Subject: Cryopump for our coating chambers

Hello,

We build vacuum coating machines and need a cryopump with its own cold head, one per chamber. Oil from other pumps has spoiled too many coatings. We expect to take 300 a year. This is premium equipment: reliability comes before price, but we will compare offers.

The pump stands on our gate valve, inlet down. The valve has a JIS VF400 face: 400 mm bore, 520 mm outside, 12 holes of 19 mm on a 480 mm circle. There is 660 mm of height above that face, plus 400 mm free above the pump for service. Without hoses the pump must stay inside a 600 mm circle, and it may weigh 70 kg. Our frame holds it by four M12 threads on a 284 mm circle.

We need at least 4,000 L/s for nitrogen, 15,000 for water vapour and 8,000 for hydrogen, and a base pressure of 1e-8 mbar. When full, the pump is warmed to 80 °C at most and purged. The gas it lets go must start to escape by itself before it reaches 30 kPa above atmosphere.

Our compressor gives helium at 2.1 MPa and takes it back at 0.7 MPa, through 1/2 inch self-sealing couplings. It also supplies 200 V three-phase at 60 Hz and watches the phase order. The pump must protect itself if cold helium is shut in and warms up. Our roughing line ends in KF40, the hand vent goes on a KF25 port, and the purge line is 10 mm tube. We also want to read the temperature of the coldest part.

Wearing parts should last 10,000 hours, and we want to change them without letting air into the vacuum vessel.

We know you as a machining, sheet-metal and welding shop. At this quantity we will not pay for moulds or casting patterns, and assembly will be by hand.

Regards,
Purchasing, coating systems

The designer's answer:

**What each gas asks for**

The 400 mm inlet has 1,257 cm². At room temperature one square centimetre can pass at most 11.8 L/s of nitrogen, 14.7 of water or 44 of hydrogen, so the ceilings are 14,800, 18,500 and 55,300 L/s. The targets ask for 27%, 81% and 14% of them. More than four in five water molecules must therefore meet a surface that freezes them, while a good share of the nitrogen must get past that surface to a colder one.

Water freezes well below 130 K and nitrogen at about 20 K. Hydrogen does not freeze at either temperature and needs cold charcoal. One cold stage would have to carry the whole inlet's heat at 20 K, so I use two, planned for 80 K and 20 K.

**Letting nitrogen in and keeping heat out**

Six sloping copper rings stand in the mouth, 21 mm high at a pitch of 23 mm. Seen along the axis they overlap by 2.7 mm and hide the cold panels, except through a 12 mm hole in the centre. They end at 293 mm across, just beyond the widest panel.

Carrying the rings out to the shield would catch more radiation. It would also close an open ring 41 mm wide, 428 cm² in area, which can admit up to 428 × 11.8 = 5,050 L/s of nitrogen. I leave it open and blacken the shield inside, so that stray radiation ends there.

**Charcoal out of sight**

Behind the rings hang four nested copper cones and a cover cone. Nitrogen freezes on their bare faces. The charcoal is glued to the faces turned away from the inlet, so that other gases freeze elsewhere before they clog it. It covers about 1,840 cm².

**Where the cold head goes**

A cold head on the vessel's side would save height. The drive stands 165 mm above its mounting face, so on a 406 mm shell it would reach at least 203 + 165 = 368 mm from the axis, and 300 is allowed. On top, the pump is 599 mm high.

**A cylinder between warm and cold**

A Gifford-McMahon cycle suits the compressor's two pressures. Two displacers move 25 mm in bores of 80 and 32 mm, at 72 rpm. The swept cold volumes are 106 and 20 cm³. With a swing of 1.4 MPa, 1.2 times a second, the ideal cooling is 177 and 34 W. After losses I estimate 60 W at 80 K and 6 W at 20 K, still to be tested.

The tubes are stainless 304, which conducts badly. The first has a 1.5 mm wall and 92 mm between its sockets, and leaks 12.3 W/m·K × 384 mm² × 220 K / 92 mm = 11 W. Twice the wall would leak twice that. The stations are copper, and the last 30 mm of each bore is bare copper, which the cold gas sweeps through a 0.3 mm gap.

The displacers are phenolic laminate. The first holds bronze screens. The second holds lead shot, because bronze stores little heat at that temperature.

**A motor without a shaft seal**

A motor outside the helium would need a rotating seal that holds 0.7 MPa for 10,000 hours. I put the motor inside, in the return gas, so no rotating seal faces the room.

A connecting rod would push the displacer rod sideways and need a crosshead. A yoke with a ball-bearing roller in its window drives the rods straight, in two PEEK bushes. The price is a hardened, ground yoke. The 12.5 mm crank throw leaves 1 mm at each end of the cylinder.

I allow 200 N at the yoke, of which gas on the 12 mm rod makes 113 mm² × 1.4 MPa = 158 N. That is 2.5 N·m. The valve adds 600 N × 12 mm × 0.25 = 1.8 N·m. Together they take 4.3 of the motor's 6 N·m. The other 42 N at the yoke must cover weight, seal friction and the pressure drop across the first displacer. A drop of 0.01 MPa alone makes 50 N on the 80 mm bore, so it has to be worked out before the motor is settled.

**One disc for supply and exhaust**

Separate supply and exhaust valves would need two sets of cams and seats. One PEEK disc, turned by the crank pin, does both jobs on a lapped aluminium plate. Each opening lasts 153° of a turn, with 27° shut between them. Supply pressure holds the disc down, and a spring does so at rest. The tang's prongs are 4 and 5 mm wide, so the disc fits one way only.

In 10,000 hours the disc slides 43 million × 75 mm, about 3,260 km. It may wear 2.5 mm, and its exhaust recess is 6.5 mm deep so that 4 mm remain.

**When everything warms up**

The vacuum relief has a spring of 0.2 N/mm, pressed 9.5 mm. Its 1.9 N on a 91 mm² seal opens at 21 kPa.

Two 2.7 MPa safety valves let out helium that is shut in. One sits on the supply line. Alone it would not be enough when the crank stops with the cylinder port covered. Gas in the cylinder would then have to lift the disc against the spring's 21 N on 28 mm². With supply and crankcase at equal pressure, that takes about 0.75 MPa more than the valve's setting, and would bring the first tube to 92 MPa. A higher supply pressure would hold the disc down harder still.

The second valve therefore sits in the housing's side, on the passage between disc and cylinder, where it guards the cylinder wherever the crank stops. It costs one more bought part and one more joint that can leak helium. At 2.7 MPa the first tube sees 2.7 × 40 / 1.5 = 72 MPa around its wall, about a third of the yield strength of 304.

**Shapes for 300 a year**

- **Vessel:** The shell and neck are rolled with one seam, and the dome is spun. For welding, turned ports locate in holes and the flanges by sockets. The inlet's seal face is turned after welding, which would distort it.
- **Cold sheet:** The shield, cones and rings are spun copper, so they are open shapes with round corners. Spokes and brackets are laser cut and bent. All are nickel plated.
- **Drive:** The housing, covers and plates are milled or turned from aluminium 6061-T6, with straight drilled passages. Yoke and rods are case hardened and ground.
- **Bought:** I buy the motor, bearings, couplings, safety valves, O-rings, clamps, sensor and its feedthrough, regenerator fillings and screws.

**Order of assembly**

The vessel is welded and leak tested, then the brazed cylinder is screwed to its neck. The drive is built and run on the bench. The displacers are pinned to its rod, and the whole drive is lowered into the cylinder. Shield, cones and baffle follow through the inlet, with indium foil in the screwed cold joints. The relief and vent valves, the roughing port's blank and the inlet cover come last.

For service, four screws at the sides, two bolts in front and two screws from below free the drive. It lifts out by 315 mm while the cylinder stays closed to the vacuum.

**Check against the brief**

- **Gate valve, frame and line connections:** met. The flange is 520 mm across with a 400 mm bore and 12 holes of 19 mm on 480 mm; the frame gets four M12 threads on 284 mm, and the lines KF40, KF25, 10 mm tube and 1/2 inch couplings.
- **No oil in the vacuum:** met for the pump itself; motor and bearings run in helium, which the brazed cylinder closes off.
- **Height 660 mm:** met, 599 mm. **Circle 600 mm:** met, 530 mm, set by the relief valve.
- **Service height 400 mm:** met, 315 mm.
- **Mass 70 kg:** met by estimate, 60 kg with the storage cover. The inlet flange is 13 kg of it and the shield 9 kg.
- **Pumping speeds:** to be tested. I estimate 4,700 L/s for nitrogen, 17,700 for water and 9,300 for hydrogen.
- **Base pressure:** to be tested.
- **Warming to 80 °C:** the indium melts at 157 °C; the charcoal's epoxy is to be tested.
- **Gas release below 30 kPa:** met by calculation, 21 kPa; whether the seal sticks after long vacuum is to be tested.
- **Wear life 10,000 hours:** to be tested. **Change without opening the vacuum:** met.
- **Shut-in helium:** met by calculation. The second safety valve opens at 2.7 MPa wherever the crank stops, which puts 72 MPa on the first tube.
- **200 V supply:** met by the bought motor. **Coldest temperature:** met, a diode sits on the second station.
- **No moulds or patterns:** met. **Price:** not costed.

Three weak spots remain. A chamber that radiates like a black body sends 52 W into the inlet; this leaves 8 W of the first stage's estimated 60 W for what the vessel's wall radiates to the shield, so that stage may run warmer than 80 K. Frosted cones may take 5 W of the second stage's 6 W. Both heat loads must be added up in full before release, for which the buyer has to tell us the chamber's wall temperature, and be compared with the cooling measured on the bench. If a stage falls short, its bore must grow. The valve timing is right for one direction of turning only, so it relies on the compressor's phase monitor.

design.py (build123d, millimetres) builds the pieces and their assembly, and ends with product, the parts list, where each made piece names the folder of its shop programs. Its other words: bodies: what moves as one, the first standing still; joins: how the copies of a body hold; joints: a tree, each at 0 in the pose drawn; after: joints that move first; holds_by: the pair that keeps a setting, or hand, or load; stops: copies that meet at the end of a range; loops: pins that close a linkage; springs: their two ends; order: each copy with the way it comes from, and how far; show: about six seconds of the product at work; along: threaded on before the wire is fixed; tube: a soft hose that may be pinched shut; yearly: how many are made in a year; spec: the ratings, loads, sizes and flows of such a product; harnesses: wires and cables with their ends, holds and runs, cut to length. Part 1 of 3:

FILE: design.py
"""Cryopump with a 400 mm inlet and a two-stage Gifford-McMahon cold head, standing on its inlet cover."""
from math import asin, cos, degrees, radians, sin, sqrt, tan

from build123d import *


# Threads, fits and seals
PITCH = {3: 0.5, 4: 0.7, 5: 0.8, 6: 1, 8: 1.25, 10: 1, 12: 1.75, 14: 1.5, 16: 1, 18: 1, 24: 1.5}
CLEAR = {3: 3.4, 4: 4.5, 5: 5.5, 6: 6.6, 8: 9}
HEAD = {3: 5.5, 4: 7, 5: 8.5, 6: 10}
KEY = {3: 2.5, 4: 3, 5: 4, 6: 5, 8: 5}
COUNTERBORE, SUNK_DEPTH, COUNTERSINK = {4: 8, 5: 10}, 5, {8: 18}
SLIP, RUN, REAMED, WELD_GAP, EDGE = 0.1, 0.05, 0.2, 0.5, 0.5
BEARING_FIT, PIN_FIT, BUSH_FIT, RIDGE_FIT = 0.008, 0.02, 0.06, 0.08
CORD, THIN_CORD, SQUEEZED, SLIDING, SEAT_WIDTH, STRETCH = 2, 1.5, 0.75, 0.85, 1.35, 0.5
LEAD_IN, LEAD_SLOPE = 0.75, 30
FOIL, WASHER_T, LUG_T = 0.2, 1, 0.8
DEEP = dict(base=8.5, cap=8.5, gland=8, lid=14, corner=13, plate=11, elbow=10, stay=12.5, earth=9, yoke=11.7, safety=10)  # blind threads

# Vessel; the inlet is a JIS B 2290 VG400 flange
INLET_D, INLET_BORE, INLET_T, INLET_PCD, INLET_HOLE, COVER_T = 520, 400, 20, 480, 19, 10
INLET_RING, INLET_RING_FREE, INLET_CORD = 430, 425.5, 6  # a JIS B 2401 V430 ring, drawn with the 1% of stretch that holds it in its groove
WALL, SOCKET, SHELL_GAP = 3, 4, 1
SHELL_D, SHELL_Z, SEAM_Z = INLET_BORE + 2 * WALL, COVER_T + INLET_T - SOCKET, 238
CROWN_R, KNUCKLE_R, DOME_SKIRT = 400, 40, 15
CROWN_ANGLE = degrees(asin((INLET_BORE / 2 - KNUCKLE_R) / (CROWN_R - KNUCKLE_R)))
DOME_H = CROWN_R - (CROWN_R - KNUCKLE_R) * cos(radians(CROWN_ANGLE)) + DOME_SKIRT
NECK_D, NECK_Z = 124, 324
MOUNT_D, MOUNT_PCD, MOUNT_Z, NECK_FLANGE_T, HEAD_FLANGE_T = 180, 168, 444, 12, 10
NECK_RING, NECK_CORD, NECK_SPIGOT = 140, 4, 5
PORT_R, BOSS_D, BOSS_Z = 142, 20, 343
BOSS_L, BOSS_THREAD = 44, 26

# KF ports: rim, recess, tube, bore, O-ring
KF40, KF25 = (55, 41.2, 44, 40, 42), (40, 26.2, 28, 24, 28)
KF_RIM, KF_RECESS, KF_WEB, KF_LIP, KF_CORD, KF_SLOPE = 3, 2.5, 3.9, 2, 5, tan(radians(15))
KF_Z, KF_PORT_L, KF_CAP_T = 346, 52, 6
CLAMP_T, CLAMP_RIM, CLAMP_GAP, CLAMP_LUG, CLAMP_REACH, CLAMP_EYE = 16, 7.5, 2, 11, 13, 5.5

# CF16 ports
CF_D, CF_T, CF_PCD, CF_HOLE, CF_WALL, CF_KNIFE, CF_TIP, CF_FLOOR = 34, 7.5, 27, 4.4, 21.4, 18.3, 0.65, 1.2
CF_TUBE, CF_BORE, CF_GASKET_T, CF_Z, CF_PORT_L = 19, 16, 2, 334, 35
FEEDTHROUGH_D, FEEDTHROUGH_L, SOCKET_L, PLUG_DEPTH = 17, 47, 20, 12
CF_TOP_Z = CF_Z + CF_GASKET_T - 2 * CF_TIP
PURGE_D, PURGE_RISE, PURGE_BEND, PURGE_RUN, PURGE_WAY = 10, 25, 25, 28, -50
PURGE_WALL, PURGE_SOCKET = 1.5, 4

# Relief valve, measured from the mount's inner end
RELIEF_Y, RELIEF_Z, RELIEF_NECK, RELIEF_D, RELIEF_WAIST, RELIEF_NIPPLE = 198, 135, 19, 25, 22, 15
RELIEF_COLLAR, RELIEF_JOINT, RELIEF_STEP, RELIEF_END, RELIEF_L = 5, 19, 37, 57, 67
RELIEF_BORE, RELIEF_RING, RELIEF_MOUTH, RELIEF_SEAT, RELIEF_WEB, RELIEF_M = 7, 8, 11.6, 30, 49, 18
RELIEF_OUTLET, RELIEF_PORT, RELIEF_PCD = 12, 2.5, 9
POPPET_D, POPPET_T, POPPET_SHANK, POPPET_STEM, POPPET_L, POPPET_LIFT = 14.5, 3, 6, 4, 28, 3
POPPET_LIP, POPPET_GROOVE, POPPET_NOSE = 9.2, 1.6, 2.6
RELIEF_SPRING = dict(wire=0.5, outer=7.5, active_coils=8, free_length=25.5, fitted_length=RELIEF_WEB - RELIEF_SEAT - POPPET_T)  # opens at 21 kPa

# Vent valve, measured from the foot of its body
VENT_Z = KF_Z + KF_WEB + KF_RECESS
VENT_TAIL, VENT_D, VENT_FOOT, VENT_OUTLET, VENT_NECK, VENT_L = 10, 18, 41, 50, 67, 77
VENT_INLET, VENT_BORE, VENT_ROOM, VENT_SEAT, VENT_THREAD, NEEDLE_M, VENT_NUT_M = 5.5, 4, 8, 47, 12, 10, 16
NEEDLE_D, NEEDLE_GROOVE, NEEDLE_RING, NEEDLE_LIFT, NEEDLE_TOP = 6, 55.5, 5.6, 4, 101
VENT_THROAT, THROAT_LEAD, NEEDLE_WAIST, TIP_L, TIP_GROOVE, TIP_RING, TIP_CORD = 5, 0.35, 6.6, 3.2, 45.3, 3.5, 1
VENT_TURN = 360 * NEEDLE_LIFT / PITCH[NEEDLE_M]
NOZZLE_D, NOZZLE_ROOT, NOZZLE_L, NOZZLE_WAYS = 6, 5.5, 17, (0, -90)
VENT_NUT_AF, VENT_NUT_L, VENT_NUT_ROOF, VENT_NUT_LEAD = 20, 12, 3, 1.5
KNOB_D, KNOB_T, KNOB_ROUND = 34, 10, 4
KNOB_HUB, KNOB_HUB_L, KNOB_SOCKET, KNOB_FLAT = 14, 8, 16, 2.5
KNOB_SCREW_Z = KNOB_HUB_L + KNOB_T / 2

# Cylinder
BORE_1, TUBE_1, BORE_2, TUBE_2, HUB_D, HUB_L = 80, 83, 32, 34, 92, 12
STATION_1_Z, STATION_1_D, STATION_1_PCD, STATION_T = 284, 112, 102, 12
STATION_2_Z, STATION_2_D, STATION_2_PCD, SLEEVE_2 = 126, 60, 51, 42
FUNNEL_D, FUNNEL_L = 38, 6  # closes the second seal as it enters its bore
SWEPT_L, BRAZE_L, HONE_RELIEF = 30, 8, 0.2  # each bore ends in bare copper, which the cold gas sweeps
FLOOR_1, FLOOR_2 = STATION_1_Z + STATION_T + FUNNEL_L, STATION_2_Z + STATION_T
CYLINDER_SEAT, CYLINDER_RING, MOUTH_SLOPE = 82, 83, 15
SENSOR_D, SENSOR_T = 8, 4

# Drive housing, about the motor's axis
AXIS_Z, BLOCK_W, BLOCK_L, BLOCK_CHAMFER, BASE_D, BASE_T, BASE_PCD = 525, 104, 90, 7, 144, 18, 128
BASE_Z = MOUNT_Z + HEAD_FLANGE_T - AXIS_Z
BASE_SPIGOT, SPIGOT, CASE_D, CASE_END, CASE_MOUTH = 8, 3, 78, -9, 44
HEEL_W, HEEL_R, HEEL_SPREAD = 30, 11, 6  # under the motor the base is screwed from below, so that the drive lifts off whole
GLAND_D, GLAND_T, GLAND_PCD, GLAND_Z, SEAL_ROOM_D, SEAL_ROOM_L = 40, 4, 31, -63, 20, 6
CAP_D, CAP_T, CAP_PCD, CAP_FOOT, CAP_TOP, CAP_H = 76, 10, 64, 54, 28, 32
CAP_SPIGOT_D, CAP_SPIGOT_L, CAP_SEAT, CAP_ROOM = 30, 11, 17, 25

# Crank and yoke
THROW, END_GAP, ROD_D, ROD_M, ROD_STUD, UPPER_ROD_L, ROD_VENT = 12.5, 1, 12, 5, 10.5, 38, 5
PILOT_D, PILOT_L, PILOT_FIT, YOKE_HOLE = 8, 3.5, 0.01, 13  # ground pilots keep the rods in line
BUSH_D, BUSH_L, BUSH_COLLAR, ROD_SEAL_D, ROD_CORD = 16, 16, 2, 15, 3
BUSH_PIN, BUSH_PIN_Z, BUSH_PIN_R = (3, 8), 5, 6.9  # keeps the upper bush in the cap
ROLLER, VALVE_BEARING = (8, 11.5, 19, 6), (10, 12.9, 19, 5)  # bore, inner ring, outside, width
YOKE_W, YOKE_H, YOKE_T, YOKE_BOSS, YOKE_END, WINDOW_W, WINDOW_R = 55, 49, 12, 16, 27, 46, 4.5
PAD_D, PAD_X, PAD_STEM, PAD_STEM_L, PAD_PLAY = 15, 31, 7, 4.5, 0.15  # two pads keep the yoke from swivelling
CRANK_D, CRANK_T, CRANK_Y, SHAFT_D, SHAFT_FLAT, SHAFT_SHOULDER = 44, 18, 7, 12, 5, 15
PIN_COLLAR, PIN_ROOT, PIN_TIP, PIN_SLOT, CLIP_GROOVE, CLIP_T = 11, 16, 6, 2, 6, 0.7

# Displacers, at mid stroke
PISTON_PLAY, SEAL_T, SEAL_W, POROUS_T, EYE_D, EYE_L, EYE_PIN = 0.4, 1.5, 3, 3, 24, 12, 4
BED_1, PLATE_T, PLATE_PCD, GAS_HOLE, GAS_PCD, PISTON_FLOOR = 56, 16, 66, 7, 42, 18
WELL_1, SIDE_PORT_1, WELL_2, SIDE_PORT_2, SIDE_PORTS, SIDE_PORT_Z, GUTTER_W, GUTTER_T = 24, 5, 14, 3, 6, 12, 6, 1
WELL_Z, FELT_T = SIDE_PORT_Z - GUTTER_W / 2, 2  # a felt pad, squeezed from 3, keeps the shot packed in the cold
PLENUM, LEDGE = 2, 1.5  # a recess behind each porous disc spreads the gas over the whole bed
EXPANDER_RING, COLD_ROOT, RING_GAP, EXPANDER_T, EXPANDER_W, EXPANDER_ARC, EXPANDER_FREE = 73, 27, 1.5, 0.4, 2.8, 345, 33
LINK_M, LINK_THREAD, LINK_HEAD, LINK_L, LINK_HOLE, LINK_PCD = 24, 10, 11, 41, 3, 16
BED_2, COLD_RING_W, EXPANDER_D = LINK_M - PITCH[LINK_M], (SEAL_W - SLIP) / 2, BORE_2 - 2 * SEAL_T
PISTON_1_Z, PISTON_2_Z = FLOOR_1 + END_GAP + THROW, FLOOR_2 + END_GAP + THROW
PLATE_Z = AXIS_Z + BASE_Z - BASE_SPIGOT - END_GAP - THROW - PLATE_T
LINK_Z = PISTON_1_Z - END_GAP - LINK_L
PISTON_1_L, PISTON_2_L = PLATE_Z - PISTON_1_Z, LINK_Z - PISTON_2_Z
BED_1_L = PISTON_1_L - PISTON_FLOOR - SPIGOT - 2 * POROUS_T
BED_2_L = PISTON_2_L - PISTON_FLOOR - LINK_THREAD - 2 * POROUS_T - FELT_T
LOWER_ROD_L = AXIS_Z - YOKE_H / 2 - PLATE_Z - PLATE_T

# Rotary valve, measured forward from the yoke
VALVE_D, VALVE_BACK, VALVE_L, VALVE_GROOVES, VALVE_FEED, VALVE_PIN_R = 54, 13, 24, (5, 20.5), 14, 22
COVER_SEAT, COVER_RING = 56, 57  # the ring lies against its seat's outer wall
VALVE_NOSE, VALVE_STEP = 52, 10  # the plate is stepped, so that its inner O-ring passes clear of the cross hole
PORT_D, VALVE_PORT_R, VALVE_ARC, VALVE_LEAD, VALVE_CENTRE = 6, 11, 90, 60, 11  # each port opens 47 degrees before dead centre
DISC_D, DISC_T, DISC_HUB, DISC_L, DISC_RECESS, DISC_FLOOR, DISC_WEAR, BALL_D = 32, 14, 14, 20, 4, 14, 2.5, 8
EXHAUST_DEPTH = DISC_RECESS + DISC_WEAR  # the exhaust stays wide open in a worn disc
DRIVER_D, DRIVER_T, DRIVER_COLLAR = 38, 4, 12.5
TANG_W, TANG_WIDE, TANG_L, TANG_SLOT = 4, 5, 9, 13  # the tang's prongs differ, so that the disc fits one way only
OUTLET_D, OUTLET_L = 14, 1.5  # lets the exhaust out past the yoke
VALVE_FACE, VALVE_PIN = VALVE_BACK + VALVE_L, (3, 10)
LID_D, LID_T, LID_PCD, LID_FLAT, BAR_W, BAR_T = 88, 18, 74, 41, 24, 7
LID_ROOM, SPRING_POCKET, SPRING_FLOOR, FEED_D, FEED_RING = 14, 8.5, 22, 7, 8
SPRING_FOOT = VALVE_FACE + DISC_FLOOR + BALL_D / 2 + sqrt((BALL_D / 2) ** 2 - 3 ** 2)
VALVE_SPRING = dict(wire=1, outer=8, active_coils=5, free_length=13.5, fitted_length=round(BLOCK_L / 2 + SPRING_FLOOR - SPRING_FOOT, 2))

# Motor and helium lines
MOTOR_PLATE_T, CORNER_PITCH, CAN_D, CAN_L, END_D, END_T, TIE_PCD, TIE_SPREAD = 14, 86, 95, 78, 120, 12, 106, 8
CAN_BORE, MOTOR_D, MOTOR_L, MOTOR_NOSE, MOTOR_PCD, RETURN_HOLE, RETURN_PCD = 84, 80, 58, 52, 64, 7, 66
GEARHEAD_L, MOTOR_FOOT = 35, 4  # a 25:1 planetary gearhead reaches into the crankcase
CAN_Y = BLOCK_L / 2 + MOTOR_PLATE_T
BACK_Y = CAN_Y + CAN_L + END_T
RETURN_AT, SOCKET_AT, SAFETY_AT, FITTING_M = (-33, 0), (0, 33), (0, -14), 14
EARTH_AT = (25, -18)
SUPPLY_X, SUPPLY_D = 61, 12
SUPPLY_WALL, SUPPLY_SOCKET = 1, 4
ELBOW_W, ELBOW_PAD_H, ELBOW_PAD_T, ELBOW_PITCH = 16, 32, 8, 24
ELBOW_Y = BLOCK_L / 2 + LID_T / 2
SUPPLY_Y = -ELBOW_Y + ELBOW_W / 2 - SUPPLY_SOCKET
STAY_W = 18
STAY_PAD_H, STAY_PAD_T, STAY_PITCH, STAY_HOLE = 42, 8, 30, 7  # wide holes take up the scatter in the drive's length
SUPPLY_L = BACK_Y - END_T + SUPPLY_SOCKET - SUPPLY_Y
ADAPTER_L, ADAPTER_NECK, ADAPTER_AF, ADAPTER_HEX, ADAPTER_COLLAR = 19, 16, 22, 7, 3
ADAPTER_THREAD, ADAPTER_BORE, ADAPTER_SPIGOT, ADAPTER_SPIGOT_L = 17, 8, 14, 7
BRANCH_D, BRANCH_Z, SAFETY_AF, SAFETY_HEX, SAFETY_D, SAFETY_MOUNT_L, SAFETY_HEAD = 6, 5.5, 18, 9, 15, 16, 5
BRANCH_WALL, BRANCH_ROOT, BRANCH_PORT, BRANCH_ANGLE, BRANCH_BEND, SAFETY_M, SAFETY_THREAD = 1, 4.5, 3, 45, 12, 8, 8
BRANCH_RUN, BRANCH_RISE = SUPPLY_X + SAFETY_AT[1] / tan(radians(BRANCH_ANGLE)) - BRANCH_ROOT, -SAFETY_AT[1] / sin(radians(BRANCH_ANGLE)) - BRANCH_ROOT
GUARD_Z, GUARD_PORT = -40, 5  # the second safety valve, between disc and cylinder
COUPLING_L, COUPLING_NOSE, DUST_CAP_D, DUST_CAP_L, DUST_CAP_ROOF, DUST_CAP_AF, DUST_CAP_RIM = 47, 25.4, 33, 14, 3, 30, 5

# Shield, baffle and cryopanels
SHIELD_D, SHIELD_T, SHIELD_H, SHIELD_R, SHIELD_HOLE, LEAD_HOLE = 375, 2.5, 260, 30, 70, 8
SHIELD_Z = STATION_1_Z - FOIL - SHIELD_T
SHEET, BAFFLE_Z, LOUVRE_H, LOUVRE_LIP, LOUVRE_FIRST, LOUVRE_PITCH, LOUVRES = 1, 23, 21, 4, 10, 23, 6
SPOKE_T, SPOKE_Z, SPOKE_H, SPOKE_IN, SPOKE_OUT, TAB_W, TAB_L, TAB_HOLE = 2, 37, 58, 8, 183, 16, 21, 13
BRACKET_T, BRACKET_H, BRACKET_R, BAFFLE_SCREW_R, RIVET_D, RIVET_ROWS = 3, 34, 187.3, 175, 3, (16, 27)
BRACKET_Z = SPOKE_Z + SPOKE_H + FOIL
TAB_HOLE_X, SPOKE_TURN = sqrt(BAFFLE_SCREW_R ** 2 - TAB_HOLE ** 2), degrees(asin(TAB_HOLE / BAFFLE_SCREW_R))
RIVET_GRIP = round(SHIELD_D / 2 + SHIELD_T - BRACKET_R + BRACKET_T, 1)
COLLAR_R, COLLAR_H, COLLAR_TAPER, CONE_SLOPE, CONE_BEND = 40, 30, 3, 20, 3
CONE_DS, COVER_CONE_D, CONE_HOLES, CHARCOAL_T, CHARCOAL_R = (200, 230, 260, 290), 210, (10, 66, 66, 66), 2, 50
CONE_START, COVER_START = (COLLAR_R + COLLAR_H * tan(radians(COLLAR_TAPER)), COLLAR_H), (COLLAR_R + 4, 0)
CONE_Z, CONE_PITCH = STATION_2_Z - FOIL, SHEET / sin(radians(COLLAR_TAPER))


def polar(r, angle):
    return r * cos(radians(angle)), r * sin(radians(angle))


def circle_of(pcd, count, start=0):
    return [polar(pcd / 2, start + 360 * k / count) for k in range(count)]


# Hole patterns
CENTRE = [(0, 0)]
INLET_HOLES, COVER_HOLES = circle_of(INLET_PCD, 12, 15), circle_of(INLET_PCD, 4)
BOSSES, CF_PORTS = circle_of(2 * PORT_R, 4, 45), circle_of(2 * PORT_R, 2, -90)
ROUGH_AT, VENT_AT, (SENSOR_PORT, PURGE_PORT) = (-PORT_R, 0), (PORT_R, 0), CF_PORTS
DOME_HOLES = [(KF40[2], [ROUGH_AT]), (KF25[2], [VENT_AT]), (BOSS_D, BOSSES), (CF_TUBE, CF_PORTS)]
MOUNT_HOLES, CF_HOLES, RELIEF_PORTS = circle_of(MOUNT_PCD, 8, 22.5), circle_of(CF_PCD, 6), circle_of(RELIEF_PCD, 6, 30)
SHIELD_HOLES, CONE_SCREWS, SENSOR_AT = circle_of(STATION_1_PCD, 8, 22.5), circle_of(STATION_2_PCD, 4, 45), (0, -STATION_2_PCD / 2)
SIDE_HOLES, FRONT_HOLES = [polar(BASE_PCD / 2, side + way) for side in (0, 180) for way in (-14, 14)], [polar(BASE_PCD / 2, way - 90) for way in (-22, 22)]
BASE_HOLES, HEEL_HOLES, PAD_HOLES = SIDE_HOLES + FRONT_HOLES, [polar(MOUNT_PCD / 2, 90 + way) for way in (-HEEL_SPREAD, HEEL_SPREAD)], circle_of(2 * PAD_X, 2)
CAP_HOLES, GLAND_HOLES, LID_HOLES = circle_of(CAP_PCD, 6), circle_of(GLAND_PCD, 3, 90), circle_of(LID_PCD, 4, 45)
CORNER_HOLES = circle_of(CORNER_PITCH * sqrt(2), 4, 45)
TIE_HOLES = circle_of(TIE_PCD, 4, 45 - TIE_SPREAD) + circle_of(TIE_PCD, 4, 45 + TIE_SPREAD)
MOTOR_HOLES, RETURN_HOLES = circle_of(MOTOR_PCD, 4, 45), circle_of(RETURN_PCD, 4)
PLATE_HOLES, GAS_HOLES, LINK_HOLES = circle_of(PLATE_PCD, 3, 90), circle_of(GAS_PCD, 6, 30), circle_of(LINK_PCD, 4, 45)
END_PORTS, STAY_HOLES, ELBOW_HOLES, VALVE_PIN_AT = [RETURN_AT, SOCKET_AT], circle_of(STAY_PITCH, 2), circle_of(ELBOW_PITCH, 2, 90), (0, VALVE_PIN_R)

# Faces that carry holes, each with its normal pointing out of the metal
HOUSING_FRONT = Plane((0, -BLOCK_L / 2, 0), (1, 0, 0), (0, -1, 0))
HOUSING_BACK = Plane((0, BLOCK_L / 2, 0), (1, 0, 0), (0, 1, 0))
CASE_FLOOR = HOUSING_BACK.offset(CASE_END - BLOCK_L / 2)
HOUSING_SIDE = Plane((-BLOCK_W / 2, -VALVE_BACK - VALVE_FEED, GUARD_Z), (0, 1, 0), (-1, 0, 0))
LID_SIDE = Plane((LID_FLAT, 0, LID_T / 2), (0, 0, -1), (1, 0, 0))
END_FLAT = Plane((SUPPLY_X - STAY_W / 2, 0, END_T / 2), (0, 1, 0), (1, 0, 0))
STAY_SIDE = Plane((STAY_W / 2, 0, -END_T / 2), (0, 1, 0), (1, 0, 0))


# Features
def top(z):
    return Plane.XY.offset(z)


def underside(z):
    return Plane((0, 0, z), (1, 0, 0), (0, 0, -1))


def flank(r, angle, z):
    return Plane((*polar(r, angle), z), (0, 0, 1), (*polar(1, angle), 0))


def boss(d, z0, z1, at=CENTRE, mode=Mode.ADD):
    with Locations(*[(x, y, (z0 + z1) / 2) for x, y in at]):
        Cylinder(d / 2, abs(z1 - z0), mode=mode)


def bore(d, z0, z1, at=CENTRE):
    boss(d, z0, z1, at, Mode.SUBTRACT)


def block(xs, ys, zs, mode=Mode.ADD):
    with Locations(tuple(sum(ends) / 2 for ends in (xs, ys, zs))):
        Box(*[abs(b - a) for a, b in (xs, ys, zs)], mode=mode)


def across(width):
    return -width / 2, width / 2


def prism(outline, z0, z1, mode=Mode.ADD):
    extrude(Face(Wire.make_polygon([(x, y, z0) for x, y in outline])), z1 - z0, dir=(0, 0, 1), mode=mode)


def hexagon(flats):
    return circle_of(flats / cos(radians(30)), 6)


def revolved(section, mode=Mode.ADD):
    revolve(Face(Wire.make_polygon([(d / 2, 0, z) for d, z in section])), Axis.Z, mode=mode)


def hole(d, depth, face, at=CENTRE):
    with Locations(face), Locations(*at):
        Cylinder(d / 2, depth, align=(Align.CENTER, Align.CENTER, Align.MAX), mode=Mode.SUBTRACT)


def core(m):
    return round(m - PITCH[m] + 0.01, 1)


def tapped(m, depth, face, at=CENTRE):
    hole(m, depth, face, at)
    hole(core(m), depth + 3 * PITCH[m], face, at)


def countersunk(m, depth, face, at):
    with Locations(face), Locations(*at):
        CounterSinkHole(CLEAR[m] / 2, COUNTERSINK[m] / 2, depth, 90)


def groove(inner, outer, z0, z1):
    revolved([(inner, z0), (outer, z0), (outer, z1), (inner, z1)], Mode.SUBTRACT)


def rim(d, z):
    return [e for e in edges().filter_by(GeomType.CIRCLE) if abs(2 * e.radius - d) < 0.01 and (e.arc_center - Vector(0, 0, z)).length < 0.01]


def bevel(d, z, size=EDGE):
    chamfer(rim(d, z), size)


def lead_in(d, face, rise=LEAD_IN, slope=LEAD_SLOPE):
    """A cone at a bore's mouth, over which a seal enters."""
    with Locations(face):
        Cone(d / 2, d / 2 + rise, rise / tan(radians(slope)), align=(Align.CENTER, Align.CENTER, Align.MAX), mode=Mode.SUBTRACT)


def stud(m, root, tip):
    """An outside thread with its relief and its chamfer."""
    boss(m, root, tip)
    groove(m - 1.5 * PITCH[m], m, root, root + 2 * PITCH[m] * (1 if tip > root else -1))
    bevel(m, tip, 0.7 * PITCH[m])


def seat_d(ring, cord=CORD):
    return round(ring + 2 * SEAT_WIDTH * cord, 1)


def ring_seat(ring, face, cord=CORD, at=CENTRE):
    """A recess in which the mating face squeezes an O-ring by a quarter."""
    hole(seat_d(ring, cord), SQUEEZED * cord, face, at)


def mandrel_line(radius, *corners):
    with BuildLine() as line:
        FilletPolyline(*corners, radius=radius)
    return line.wire()


def spun(mandrel, thickness):
    revolve(Plane.XZ * Face(mandrel.offset_2d(thickness, side=Side.RIGHT)), Axis.Z)


def kf_flange(size, neck, length):
    """An ISO 2861 KF flange, its face on z = 0."""
    outside, recess = size[:2]
    revolved([(0, 0), (outside, 0), (outside, KF_RIM), (neck, KF_RIM + (outside - neck) / 2 * KF_SLOPE), (neck, length), (0, length)])
    bore(recess, 0, KF_RECESS)


def cf_flange(holes):
    """A CF16 flange with its knife edge, its face on z = 0."""
    boss(CF_D, 0, CF_T)
    fall = (CF_WALL - CF_KNIFE) / 2 * tan(radians(20))
    revolved([(0, 0), (CF_WALL, 0), (CF_WALL, CF_TIP + fall), (CF_KNIFE, CF_TIP), (CF_KNIFE - 0.4, CF_FLOOR), (0, CF_FLOOR)], Mode.SUBTRACT)
    fillet(rim(CF_WALL, CF_TIP + fall), EDGE)
    bore(holes, 0, CF_T, CF_HOLES)


def make_sleeve(outside, inside, length):
    with BuildPart() as part:
        boss(outside, 0, length)
        if inside:
            bore(inside, 0, length)
    return part.part


def make_bent_tube(d, wall, radius, *corners):
    with BuildPart() as part:
        with BuildLine(Plane.XZ):
            FilletPolyline((0, 0), *corners, radius=radius)
        with BuildSketch():
            Circle(d / 2)
            Circle(d / 2 - wall, mode=Mode.SUBTRACT)
        sweep()
    return part.part


# Vessel
def make_inlet_flange():
    with BuildPart() as part:
        boss(INLET_D, 0, INLET_T)
        bevel(INLET_D, 0, 1)
        bevel(INLET_D, INLET_T, 1)
        bore(INLET_BORE, 0, INLET_T)
        hole(SHELL_D + SHELL_GAP, SOCKET, top(INLET_T))
        groove(INLET_RING, round(seat_d(INLET_RING, INLET_CORD)), 0, SQUEEZED * INLET_CORD)
        bore(INLET_HOLE, 0, INLET_T, INLET_HOLES)
        bore(8, 0, INLET_T, COVER_HOLES)
    return part.part


def make_inlet_cover():
    with BuildPart() as part:
        boss(INLET_D, 0, COVER_T)
        countersunk(8, COVER_T, top(COVER_T), COVER_HOLES)
    return part.part


def make_shell():
    with BuildPart() as part:
        boss(SHELL_D, 0, SEAM_Z - SHELL_Z)
        bore(INLET_BORE, 0, SEAM_Z - SHELL_Z)
        hole(RELIEF_NECK, 2 * WALL, flank(SHELL_D / 2, 90, RELIEF_Z - SHELL_Z))
    return part.part


def dome_mandrel():
    with BuildLine() as line:
        crown = CenterArc((0, CROWN_R), CROWN_R, -90, CROWN_ANGLE)
        knuckle = JernArc(crown @ 1, crown % 1, KNUCKLE_R, 90 - CROWN_ANGLE)
        Line(knuckle @ 1, (INLET_BORE / 2, DOME_H))
    return line.wire()


def make_dome():
    with BuildPart() as part:
        spun(dome_mandrel(), WALL)
        bore(NECK_D + WELD_GAP, -WALL, DOME_H)
        for d, at in DOME_HOLES:
            bore(d, -WALL, DOME_H, at)
    return part.part


def make_neck():
    return make_sleeve(NECK_D, NECK_D - 2 * WALL, MOUNT_Z - NECK_FLANGE_T + SOCKET - NECK_Z)


def make_neck_flange():
    with BuildPart() as part:
        boss(MOUNT_D, 0, NECK_FLANGE_T)
        bevel(MOUNT_D, NECK_FLANGE_T, 1)
        bore(NECK_D - 2 * WALL, 0, NECK_FLANGE_T)
        bore(NECK_D + WELD_GAP, 0, SOCKET)
        hole(NECK_RING, NECK_SPIGOT + EDGE, top(NECK_FLANGE_T))
        ring_seat(NECK_RING, top(NECK_FLANGE_T), NECK_CORD)
        bore(CLEAR[6], 0, NECK_FLANGE_T, MOUNT_HOLES + HEEL_HOLES)
    return part.part


def make_boss():
    with BuildPart() as part:
        boss(BOSS_D - SLIP, -BOSS_L, 0)
        bevel(BOSS_D - SLIP, 0, 1)
        tapped(12, BOSS_THREAD, top(0))
    return part.part


def make_kf_port(size):
    with BuildPart() as part:
        kf_flange(size, size[2] - SLIP, KF_PORT_L)
        bore(size[3], 0, KF_PORT_L)
    return part.part


def make_blank():
    with BuildPart() as part:
        kf_flange(KF40, KF40[2], KF_CAP_T)
    return part.part


def make_cf_port():
    with BuildPart() as part:
        cf_flange(4)
        boss(CF_TUBE - SLIP, CF_T, CF_PORT_L)
        bore(CF_BORE, 0, CF_PORT_L)
    return part.part


def make_purge_flange():
    with BuildPart() as part:
        cf_flange(CF_HOLE)
        bore(PURGE_D - 2 * PURGE_WALL, 0, CF_T)
        hole(PURGE_D + SLIP, PURGE_SOCKET, top(CF_T))
    return part.part


def make_purge_tube():
    height = PURGE_RISE + PURGE_BEND
    return make_bent_tube(PURGE_D, PURGE_WALL, PURGE_BEND, (0, height), (PURGE_BEND + PURGE_RUN, height))


# Relief valve
def make_relief_mount():
    with BuildPart() as part:
        boss(RELIEF_NECK - SLIP, 0, RELIEF_COLLAR)
        boss(RELIEF_D, RELIEF_COLLAR, RELIEF_JOINT)
        stud(RELIEF_M, RELIEF_JOINT, RELIEF_SEAT)
        bore(RELIEF_BORE, 0, RELIEF_SEAT)
        lead_in(RELIEF_BORE, top(RELIEF_SEAT), (RELIEF_MOUTH - RELIEF_BORE) / 2)  # the conical seat doubles the force on the O-ring
    return part.part


def make_relief_body():
    with BuildPart() as part:
        boss(RELIEF_WAIST, RELIEF_JOINT, RELIEF_STEP)
        boss(RELIEF_D, RELIEF_STEP, RELIEF_END)
        boss(RELIEF_NIPPLE, RELIEF_END, RELIEF_L)
        bevel(RELIEF_D, RELIEF_END, 2)
        bore(core(RELIEF_M), RELIEF_JOINT, RELIEF_WEB)
        bore(RELIEF_M, RELIEF_JOINT, RELIEF_SEAT + 2)
        bore(POPPET_STEM, RELIEF_WEB, RELIEF_END)
        bore(RELIEF_PORT, RELIEF_WEB, RELIEF_END, RELIEF_PORTS)
        bore(RELIEF_OUTLET, RELIEF_END, RELIEF_L)
    return part.part


def make_poppet():
    with BuildPart() as part:
        boss(POPPET_D, 0, POPPET_T)
        boss(RELIEF_RING, -POPPET_GROOVE, 0)
        boss(POPPET_LIP, -POPPET_NOSE, -POPPET_GROOVE)
        bevel(POPPET_LIP, -POPPET_NOSE, 0.8)
        boss(POPPET_SHANK, POPPET_T, RELIEF_WEB - RELIEF_SEAT - POPPET_LIFT)
        boss(POPPET_STEM - SLIP, POPPET_T, POPPET_L)
    return part.part


def make_spring(size):
    return make_sleeve(size["outer"], size["outer"] - 2 * size["wire"], size["fitted_length"])


# Vent valve
def make_vent_flange():
    with BuildPart() as part:
        kf_flange(KF25, KF25[2], KF_CAP_T)
        bore(VENT_TAIL, 0, KF_CAP_T)
    return part.part


def make_vent_body():
    with BuildPart() as part:
        boss(VENT_TAIL - SLIP, 0, VENT_FOOT)
        boss(VENT_D, VENT_FOOT, VENT_NECK)
        bevel(VENT_D, VENT_FOOT, 2)
        stud(VENT_NUT_M, VENT_NECK, VENT_L - 2 * VENT_NUT_LEAD)
        boss(VENT_NUT_M - 2, VENT_NECK, VENT_L)
        bore(VENT_THROAT, 0, VENT_SEAT)
        lead_in(VENT_THROAT, top(VENT_SEAT), THROAT_LEAD)
        bore(VENT_INLET, 0, VENT_FOOT + 1)
        bore(VENT_ROOM - REAMED, VENT_SEAT, VENT_L)
        bore(VENT_ROOM, VENT_SEAT + 2, VENT_L)
        tapped(NEEDLE_M, VENT_THREAD, top(VENT_L))
        lead_in(VENT_ROOM, top(VENT_L - VENT_THREAD - 3 * PITCH[NEEDLE_M]), (core(NEEDLE_M) - VENT_ROOM) / 2)
        # only the first nozzle is drilled through; the second is blind, and parks the nitrogen hose
        hole(VENT_BORE, VENT_D / 2 - 2, flank(VENT_D / 2, NOZZLE_WAYS[0], VENT_OUTLET))
        for way in NOZZLE_WAYS:
            hole(NOZZLE_D + SLIP, VENT_D / 2 - NOZZLE_ROOT, flank(VENT_D / 2, way, VENT_OUTLET))
    return part.part


def make_nozzle():
    return make_sleeve(NOZZLE_D, VENT_BORE, NOZZLE_L)


def make_needle():
    """The O-ring on its tip seals in the reamed throat; the metal shoulder is only the stop."""
    shoulder = VENT_L - NEEDLE_LIFT
    with BuildPart() as part:
        boss(VENT_THROAT - SLIP, VENT_SEAT - TIP_L, VENT_SEAT)
        groove(TIP_RING, VENT_THROAT, *(TIP_GROOVE + side for side in across(SEAT_WIDTH * TIP_CORD)))
        boss(NEEDLE_WAIST, VENT_SEAT, shoulder)
        boss(VENT_ROOM - SLIP, NEEDLE_GROOVE - 3, shoulder)
        groove(NEEDLE_RING, VENT_ROOM, NEEDLE_GROOVE - 1, NEEDLE_GROOVE + 1)
        boss(NEEDLE_M, VENT_L - VENT_THREAD + 2, shoulder)
        bevel(NEEDLE_M, VENT_L - VENT_THREAD + 2, 0.7)
        boss(NEEDLE_D - RUN, shoulder, NEEDLE_TOP)
        block((KNOB_FLAT, NEEDLE_D), across(NEEDLE_D), (NEEDLE_TOP - KNOB_SOCKET, NEEDLE_TOP), Mode.SUBTRACT)
    return part.part


def make_vent_nut():
    with BuildPart() as part:
        prism(hexagon(VENT_NUT_AF), VENT_NUT_ROOF - VENT_NUT_L, VENT_NUT_ROOF)
        bore(VENT_NUT_M, VENT_NUT_ROOF - VENT_NUT_L, -VENT_NUT_LEAD)
        bore(core(VENT_NUT_M), -VENT_NUT_LEAD, 0)
        bore(NEEDLE_D + 0.2, 0, VENT_NUT_ROOF)
    return part.part


def make_knob():
    with BuildPart() as part:
        boss(KNOB_D, KNOB_HUB_L, KNOB_HUB_L + KNOB_T)
        fillet(part.edges().filter_by(GeomType.CIRCLE), KNOB_ROUND)
        boss(KNOB_HUB, 0, KNOB_HUB_L)
        bore(NEEDLE_D, 0, KNOB_SOCKET)
        hole(4, KNOB_D / 2, flank(KNOB_D / 2, 0, KNOB_SCREW_Z))
    return part.part


# Cylinder
def make_head_flange():
    with BuildPart() as part:
        boss(MOUNT_D, 0, HEAD_FLANGE_T)
        bevel(MOUNT_D, HEAD_FLANGE_T, 1)
        boss(NECK_RING - SLIP, -NECK_SPIGOT, 0)
        boss(HUB_D, -HUB_L, 0)
        bore(BORE_1, 0, HEAD_FLANGE_T)
        bore(TUBE_1 + SLIP, -HUB_L, 0)
        ring_seat(CYLINDER_SEAT, top(HEAD_FLANGE_T))
        lead_in(BORE_1, top(HEAD_FLANGE_T - SQUEEZED * CORD), slope=MOUTH_SLOPE)
        bore(CLEAR[6], 0, HEAD_FLANGE_T, HEEL_HOLES)
        bore(6, 0, HEAD_FLANGE_T, MOUNT_HOLES)
        tapped(6, DEEP["base"], top(HEAD_FLANGE_T), BASE_HOLES)
    return part.part


def make_first_tube():
    return make_sleeve(TUBE_1, BORE_1, MOUNT_Z - FLOOR_1 - SWEPT_L)


def station_sleeve(outside, inside, tube, floor):
    """The copper end of a bore, and the socket for its tube."""
    mouth = floor + SWEPT_L + BRAZE_L
    boss(outside, 0, mouth)
    bore(inside + HONE_RELIEF, floor, mouth)
    hole(tube + SLIP, BRAZE_L, top(mouth))


def make_first_station():
    with BuildPart() as part:
        boss(STATION_1_D, 0, STATION_T)
        station_sleeve(HUB_D, BORE_1, TUBE_1, STATION_T + FUNNEL_L)
        revolved([(0, STATION_T), (BORE_2, STATION_T), (FUNNEL_D, STATION_T + FUNNEL_L), (0, STATION_T + FUNNEL_L)], Mode.SUBTRACT)
        bore(TUBE_2 + SLIP, 0, STATION_T)
        bore(4, 0, STATION_T, SHIELD_HOLES)
    return part.part


def make_second_tube():
    return make_sleeve(TUBE_2, BORE_2, STATION_1_Z - STATION_2_Z - SWEPT_L)


def make_second_station():
    with BuildPart() as part:
        boss(STATION_2_D, 0, STATION_T)
        station_sleeve(SLEEVE_2, BORE_2, TUBE_2, STATION_T)
        bore(4, 0, STATION_T, CONE_SCREWS)
        bore(3, 0, STATION_T, [SENSOR_AT])
    return part.part


# Displacers
def make_first_seal():
    return make_sleeve(BORE_1, BORE_1 - 2 * SEAL_T, SEAL_W - SLIP)


def make_second_seal():
    """A ring that is split so that it can shrink in the cold; two lie together, their gaps opposed."""
    with BuildPart() as part:
        boss(BORE_2, 0, COLD_RING_W)
        bore(EXPANDER_D, 0, COLD_RING_W)
        block((0, BORE_2), across(RING_GAP), (0, COLD_RING_W), Mode.SUBTRACT)
    return part.part


def make_second_expander():
    """A spring hoop that presses the split rings on the bore and shuts their gaps from behind."""
    with BuildPart() as part:
        with BuildSketch(Plane.XZ), Locations(((EXPANDER_D - EXPANDER_T) / 2, 0)):
            Rectangle(EXPANDER_T, EXPANDER_W)
        revolve(axis=Axis.Z, revolution_arc=EXPANDER_ARC)
    return part.part


def side_ports(d):
    return [flank(d / 2, 360 * k / SIDE_PORTS, SIDE_PORT_Z) for k in range(SIDE_PORTS)]


def cold_end(d, bed, well, port):
    """The end is closed: gas leaves the bed sideways into a gutter, and sweeps the narrow gap along the copper station."""
    hole(bed - 2 * LEDGE, PLENUM, top(PISTON_FLOOR))
    bore(well, WELL_Z, PISTON_FLOOR)
    groove(d - PISTON_PLAY - 2 * GUTTER_T, d, WELL_Z, WELL_Z + GUTTER_W)
    for face in side_ports(d):
        hole(port, d / 2, face)


def make_first_displacer():
    with BuildPart() as part:
        boss(BORE_1 - PISTON_PLAY, 0, PISTON_1_L)
        boss(EYE_D, -EYE_L, 0)
        bore(BED_1, PISTON_FLOOR, PISTON_1_L)
        cold_end(BORE_1, BED_1, WELL_1, SIDE_PORT_1)
        bore(ROD_D, -EYE_L, 0)
        hole(EYE_PIN, EYE_D, flank(EYE_D / 2, 0, -EYE_L / 2))
        tapped(4, DEEP["plate"], top(PISTON_1_L), PLATE_HOLES)
    return part.part


def make_displacer_plate():
    with BuildPart() as part:
        boss(BED_1 - SLIP, -SPIGOT, 0)
        boss(BORE_1 - 2 * SEAL_T - 2 * SLIDING * CORD, 0, SEAL_W)
        boss(BORE_1 - PISTON_PLAY, SEAL_W, PLATE_T)
        boss(EYE_D, PLATE_T, PLATE_T + EYE_L)
        hole(ROD_D, EYE_L + END_GAP, top(PLATE_T + EYE_L))
        hole(BED_1 - 2 * LEDGE, PLENUM, underside(-SPIGOT))
        bore(GAS_HOLE, -SPIGOT, PLATE_T, GAS_HOLES)
        bore(CLEAR[4], 0, PLATE_T, PLATE_HOLES)
        hole(COUNTERBORE[4], SUNK_DEPTH, top(PLATE_T), PLATE_HOLES)
        hole(EYE_PIN, EYE_D, flank(EYE_D / 2, 0, PLATE_T + EYE_L / 2))
    return part.part


def make_second_displacer():
    with BuildPart() as part:
        boss(BORE_2 - PISTON_PLAY, 0, PISTON_2_L)
        bore(BED_2, PISTON_FLOOR, PISTON_2_L)
        cold_end(BORE_2, BED_2, WELL_2, SIDE_PORT_2)
        hole(LINK_M, LINK_THREAD + 2, top(PISTON_2_L))
    return part.part


def make_displacer_link():
    with BuildPart() as part:
        boss(COLD_ROOT, 0, SEAL_W)
        stud(LINK_M, 0, -LINK_THREAD)
        boss(BORE_2 - 2 * PISTON_PLAY, SEAL_W, LINK_HEAD)
        boss(ROD_D - PISTON_PLAY, LINK_HEAD, LINK_L)
        hole(BED_2 - 2 * LEDGE, PLENUM, underside(-LINK_THREAD))
        bore(LINK_HOLE, -LINK_THREAD, LINK_HEAD, LINK_HOLES)
        hole(EYE_PIN + SLIP, ROD_D, flank(ROD_D / 2, 0, LINK_L + END_GAP - EYE_L / 2))
    return part.part


# Drive
def make_housing():
    half, base_top, step = BLOCK_W / 2, BASE_Z + BASE_T, BLOCK_L / 2 - VALVE_BACK - VALVE_STEP + EDGE
    with BuildPart() as part:
        block(across(BLOCK_W), across(BLOCK_L), (base_top, half))
        chamfer(part.edges().filter_by(Axis.Y).group_by(Axis.Z)[-1], BLOCK_CHAMFER)
        with BuildSketch(top(BASE_Z)) as base:
            Rectangle(HEEL_W, MOUNT_D, align=(Align.CENTER, Align.MIN))
            Circle(MOUNT_D / 2, mode=Mode.INTERSECT)
            Circle(BASE_D / 2)
            fillet(base.vertices().group_by(Axis.Y)[-2], HEEL_R)
        extrude(amount=BASE_T)
        boss(BORE_1 - SLIP, BASE_Z - BASE_SPIGOT, BASE_Z)
        bore(CLEAR[6], BASE_Z, base_top, BASE_HOLES)
        bore(6, BASE_Z, base_top, HEEL_HOLES)
        # crankcase
        hole(CASE_D, BLOCK_L / 2 - CASE_END, HOUSING_BACK)
        ring_seat(CASE_D, HOUSING_BACK)
        tapped(6, DEEP["corner"], HOUSING_BACK, CORNER_HOLES)
        hole(PAD_STEM, PAD_STEM_L + EDGE, CASE_FLOOR, PAD_HOLES)
        hole(PAD_STEM - REAMED, PAD_STEM_L + 2 * EDGE, CASE_FLOOR, PAD_HOLES)
        # valve chest, and its passage to the cylinder's warm end
        hole(VALVE_D, step, HOUSING_FRONT)
        hole(VALVE_NOSE, BLOCK_L / 2 - VALVE_BACK, HOUSING_FRONT)
        hole(CASE_MOUTH, BLOCK_L / 2, HOUSING_FRONT)
        ring_seat(COVER_SEAT, HOUSING_FRONT)
        lead_in(VALVE_D, HOUSING_FRONT.offset(-SQUEEZED * CORD))
        lead_in(VALVE_NOSE, HOUSING_FRONT.offset(-step))
        tapped(5, DEEP["lid"], HOUSING_FRONT, LID_HOLES)
        bore(PORT_D + 1, BASE_Z - BASE_SPIGOT, 0, [(0, -VALVE_BACK - VALVE_FEED)])
        # seat of the second safety valve, drilled through to that passage
        hole(GUARD_PORT, BLOCK_W / 2, HOUSING_SIDE)
        tapped(SAFETY_M, DEEP["safety"], HOUSING_SIDE)
        ring_seat(SAFETY_M, HOUSING_SIDE, THIN_CORD)
        # seats of cap, bush, rod seal and gland
        hole(CAP_SPIGOT_D, CAP_SEAT, top(half))
        ring_seat(CAP_SPIGOT_D, top(half))
        tapped(4, DEEP["cap"], top(half), CAP_HOLES)
        bore(BUSH_D, GLAND_Z, 0)
        bore(SEAL_ROOM_D, GLAND_Z, GLAND_Z + SEAL_ROOM_L)
        bore(GLAND_D, BASE_Z - BASE_SPIGOT, GLAND_Z)
        tapped(3, DEEP["gland"], underside(GLAND_Z), GLAND_HOLES)
    return part.part


def make_top_cap():
    with BuildPart() as part:
        boss(CAP_D, 0, CAP_T)
        revolved([(0, CAP_T), (CAP_FOOT, CAP_T), (CAP_TOP, CAP_H), (0, CAP_H)])
        boss(CAP_SPIGOT_D - RUN, -CAP_SPIGOT_L, 0)
        bore(BUSH_D, -CAP_SPIGOT_L, CAP_ROOM)
        hole(BUSH_PIN[0] + SLIP, CAP_SPIGOT_D / 2, flank(CAP_SPIGOT_D / 2, 0, BUSH_PIN_Z - CAP_SPIGOT_L))
        bore(CLEAR[4], 0, CAP_T, CAP_HOLES)
        hole(COUNTERBORE[4], SUNK_DEPTH, top(CAP_T), CAP_HOLES)
    return part.part


def make_guide_bush():
    with BuildPart() as part:
        boss(SEAL_ROOM_D - 2 * SLIP, -BUSH_COLLAR, 0)
        boss(BUSH_D + BUSH_FIT, 0, BUSH_L)
        bevel(BUSH_D + BUSH_FIT, BUSH_L)
        bore(ROD_D + BUSH_FIT, -BUSH_COLLAR, BUSH_L)  # closes to size when pressed in
        hole(BUSH_PIN[0] + SLIP, BUSH_D - BUSH_PIN_R, flank(BUSH_D, 0, BUSH_PIN_Z))
    return part.part


def make_rod_seal():
    return make_sleeve(ROD_SEAL_D, ROD_D - RUN, SEAL_ROOM_L - BUSH_COLLAR - SLIP)


def make_gland():
    with BuildPart() as part:
        boss(GLAND_D - 1, 0, GLAND_T)
        bore(ROD_D + EDGE, 0, GLAND_T)
        bore(CLEAR[3], 0, GLAND_T, GLAND_HOLES)
    return part.part


def make_yoke_pad():
    face = -CASE_END - YOKE_T / 2 - PAD_PLAY
    with BuildPart() as part:
        boss(PAD_D, 0, face)
        bevel(PAD_D, face)
        boss(PAD_STEM + BUSH_FIT, -PAD_STEM_L, 0)
        bevel(PAD_STEM + BUSH_FIT, -PAD_STEM_L)
    return part.part


def yoke_outline(height=YOKE_H):
    quarter = [(YOKE_W / 2, YOKE_END / 2), (YOKE_BOSS / 2, height / 2)]
    half = quarter + [(-x, y) for x, y in reversed(quarter)]
    return half + [(-x, -y) for x, y in half]


def make_yoke():
    with BuildPart() as part:
        with BuildSketch():
            Polygon(*yoke_outline(), align=None)
            RectangleRounded(WINDOW_W, ROLLER[2] + RUN, WINDOW_R, mode=Mode.SUBTRACT)
        extrude(amount=YOKE_T / 2, both=True)
        for way in (90, -90):  # blind holes leave the roller's tracks whole
            for d, depth in (PILOT_D, PILOT_L + EDGE), (ROD_M, DEEP["yoke"]), (core(ROD_M), YOKE_HOLE):
                hole(d, depth, flank(YOKE_H / 2, way, 0))
    return part.part


def rod(length):
    boss(ROD_D - RUN, 0, length)
    bevel(ROD_D - RUN, length)
    boss(PILOT_D - PILOT_FIT, -PILOT_L, 0)
    stud(ROD_M, -PILOT_L, -ROD_STUD)


def make_upper_rod():
    with BuildPart() as part:
        rod(UPPER_ROD_L)
        # the bore vents the cap; the cross hole also takes a bar for tightening
        bore(ROD_VENT, EDGE, UPPER_ROD_L)
        hole(LINK_HOLE, ROD_D, flank(ROD_D / 2, 0, ROD_VENT / 2))
    return part.part


def make_lower_rod():
    with BuildPart() as part:
        rod(LOWER_ROD_L)
        hole(EYE_PIN + SLIP, ROD_D, flank(ROD_D / 2, 0, LOWER_ROD_L - EYE_L / 2))
    return part.part


def make_crank():
    with BuildPart() as part:
        boss(CRANK_D, 0, CRANK_T)
        bore(SHAFT_D, 0, CRANK_T)
        bore(ROLLER[0], 0, CRANK_T, [(-THROW, 0)])
        hole(6, CRANK_D / 2, flank(CRANK_D / 2, 0, CRANK_T / 2))
    return part.part


def make_crank_pin():
    seat, half = ROLLER[0], ROLLER[3] / 2
    with BuildPart() as part:
        boss(seat + PIN_FIT, CRANK_Y, CRANK_Y + PIN_ROOT)
        bevel(seat + PIN_FIT, CRANK_Y + PIN_ROOT)
        boss(PIN_COLLAR, half, CRANK_Y)
        boss(seat + BEARING_FIT, -YOKE_T / 2, half)
        groove(CLIP_GROOVE, PIN_COLLAR, -half - CLIP_T - SLIP, -half)
        boss(PIN_TIP - RUN, -CRANK_Y - DRIVER_T, 0)
    return part.part


# Rotary valve
def make_valve_plate():
    seat = 2 * VALVE_BEARING[3]
    with BuildPart() as part:
        boss(VALVE_NOSE - SLIP, 0, VALVE_STEP)
        boss(VALVE_D - SLIP, VALVE_STEP, VALVE_L)
        for d, z in zip((VALVE_NOSE, VALVE_D), VALVE_GROOVES):
            groove(d - 2 * SQUEEZED * CORD, d, z - SEAT_WIDTH * CORD / 2, z + SEAT_WIDTH * CORD / 2)
        bore(VALVE_BEARING[2] - BEARING_FIT, 0, seat)
        bore(VALVE_BEARING[2] - 3, 0, seat + 1)
        bore(VALVE_BEARING[0] + 2 * SLIP, 0, VALVE_L)
        bore(PORT_D, VALVE_FEED, VALVE_L, [(0, -VALVE_PORT_R)])
        hole(PORT_D, VALVE_D / 2 - VALVE_PORT_R + 1, flank(VALVE_D / 2, -90, VALVE_FEED))
        hole(VALVE_PIN[0], VALVE_PIN[1] / 2, top(VALVE_L), [VALVE_PIN_AT])
        hole(VALVE_PIN[0] - REAMED, VALVE_PIN[1] / 2 + EDGE, top(VALVE_L), [VALVE_PIN_AT])
    return part.part


def make_valve_shaft():
    tip = VALVE_FACE + TANG_L
    with BuildPart() as part:
        boss(DRIVER_D, CRANK_Y, CRANK_Y + DRIVER_T)
        boss(DRIVER_COLLAR, CRANK_Y, VALVE_BACK)
        boss(VALVE_BEARING[0] + BEARING_FIT, VALVE_BACK, VALVE_BACK + 2 * VALVE_BEARING[3])
        boss(VALVE_BEARING[0] - SLIP, VALVE_BACK, tip)
        bore(PORT_D, CRANK_Y, tip)
        hole(OUTLET_D, OUTLET_L, underside(CRANK_Y))
        for way, width in (1, TANG_W), (-1, TANG_WIDE):
            for side in (-1, 1):
                block((0, way * DRIVER_COLLAR), (side * (width - RUN) / 2, side * DRIVER_COLLAR), (VALVE_FACE, tip), Mode.SUBTRACT)
        with BuildSketch(top(CRANK_Y)), Locations(polar(THROW, 180 + VALVE_LEAD)):  # takes the crank pin's tip
            SlotCenterToCenter(PIN_SLOT, PIN_TIP, rotation=VALVE_LEAD)
        extrude(amount=DRIVER_T, mode=Mode.SUBTRACT)
    return part.part


def port_arc(middle):
    return Edge.make_circle(VALVE_PORT_R, start_angle=middle - VALVE_ARC / 2, end_angle=middle + VALVE_ARC / 2)

def make_valve_disc():
    with BuildPart() as part:
        boss(DISC_D - 2 * SLIP, 0, DISC_T)
        boss(DISC_HUB, 0, DISC_L)
        bore(SPRING_POCKET, DISC_FLOOR, DISC_L)
        with BuildSketch():  # supply slot
            SlotArc(port_arc(-90), PORT_D)
        extrude(amount=DISC_T, mode=Mode.SUBTRACT)
        with BuildSketch():  # exhaust recess
            SlotArc(port_arc(90), PORT_D)
            Rectangle(PORT_D, VALVE_PORT_R, align=(Align.CENTER, Align.MIN))
            Circle(PORT_D / 2)
        extrude(amount=EXHAUST_DEPTH, mode=Mode.SUBTRACT)
        with BuildSketch():  # clears the shaft's shoulder
            Circle(VALVE_CENTRE / 2)
        extrude(amount=DISC_RECESS, mode=Mode.SUBTRACT)
        with BuildSketch():
            SlotOverall(TANG_SLOT, TANG_W)
            with Locations(((TANG_W - TANG_SLOT) / 4, 0)):
                RectangleRounded((TANG_SLOT + TANG_W) / 2, TANG_WIDE, TANG_W / 2)
        extrude(amount=TANG_L + DISC_WEAR, mode=Mode.SUBTRACT)
    return part.part


def make_valve_cover():
    nose = VALVE_FACE - BLOCK_L / 2 + SLIP
    with BuildPart() as part:
        boss(LID_D, 0, LID_T + BAR_T)
        for side in (-1, 1):
            block(across(LID_D), (side * BAR_W / 2, side * LID_D), (LID_T, LID_T + BAR_T), Mode.SUBTRACT)
        block((LID_FLAT, LID_D), across(LID_D), (0, LID_T + BAR_T), Mode.SUBTRACT)
        boss(VALVE_D - SLIP, nose, 0)
        bore(DISC_D, nose, LID_ROOM)
        bore(SPRING_POCKET, 0, SPRING_FLOOR)
        bore(VALVE_PIN[0] + SLIP, nose, nose + VALVE_PIN[1] / 2 + 1, [VALVE_PIN_AT])
        bore(CLEAR[5], 0, LID_T, LID_HOLES)
        hole(COUNTERBORE[5], SUNK_DEPTH, top(LID_T), LID_HOLES)
        hole(FEED_D, LID_FLAT - DISC_D / 2 + 1, LID_SIDE)
        tapped(4, DEEP["elbow"], LID_SIDE, ELBOW_HOLES)
    return part.part
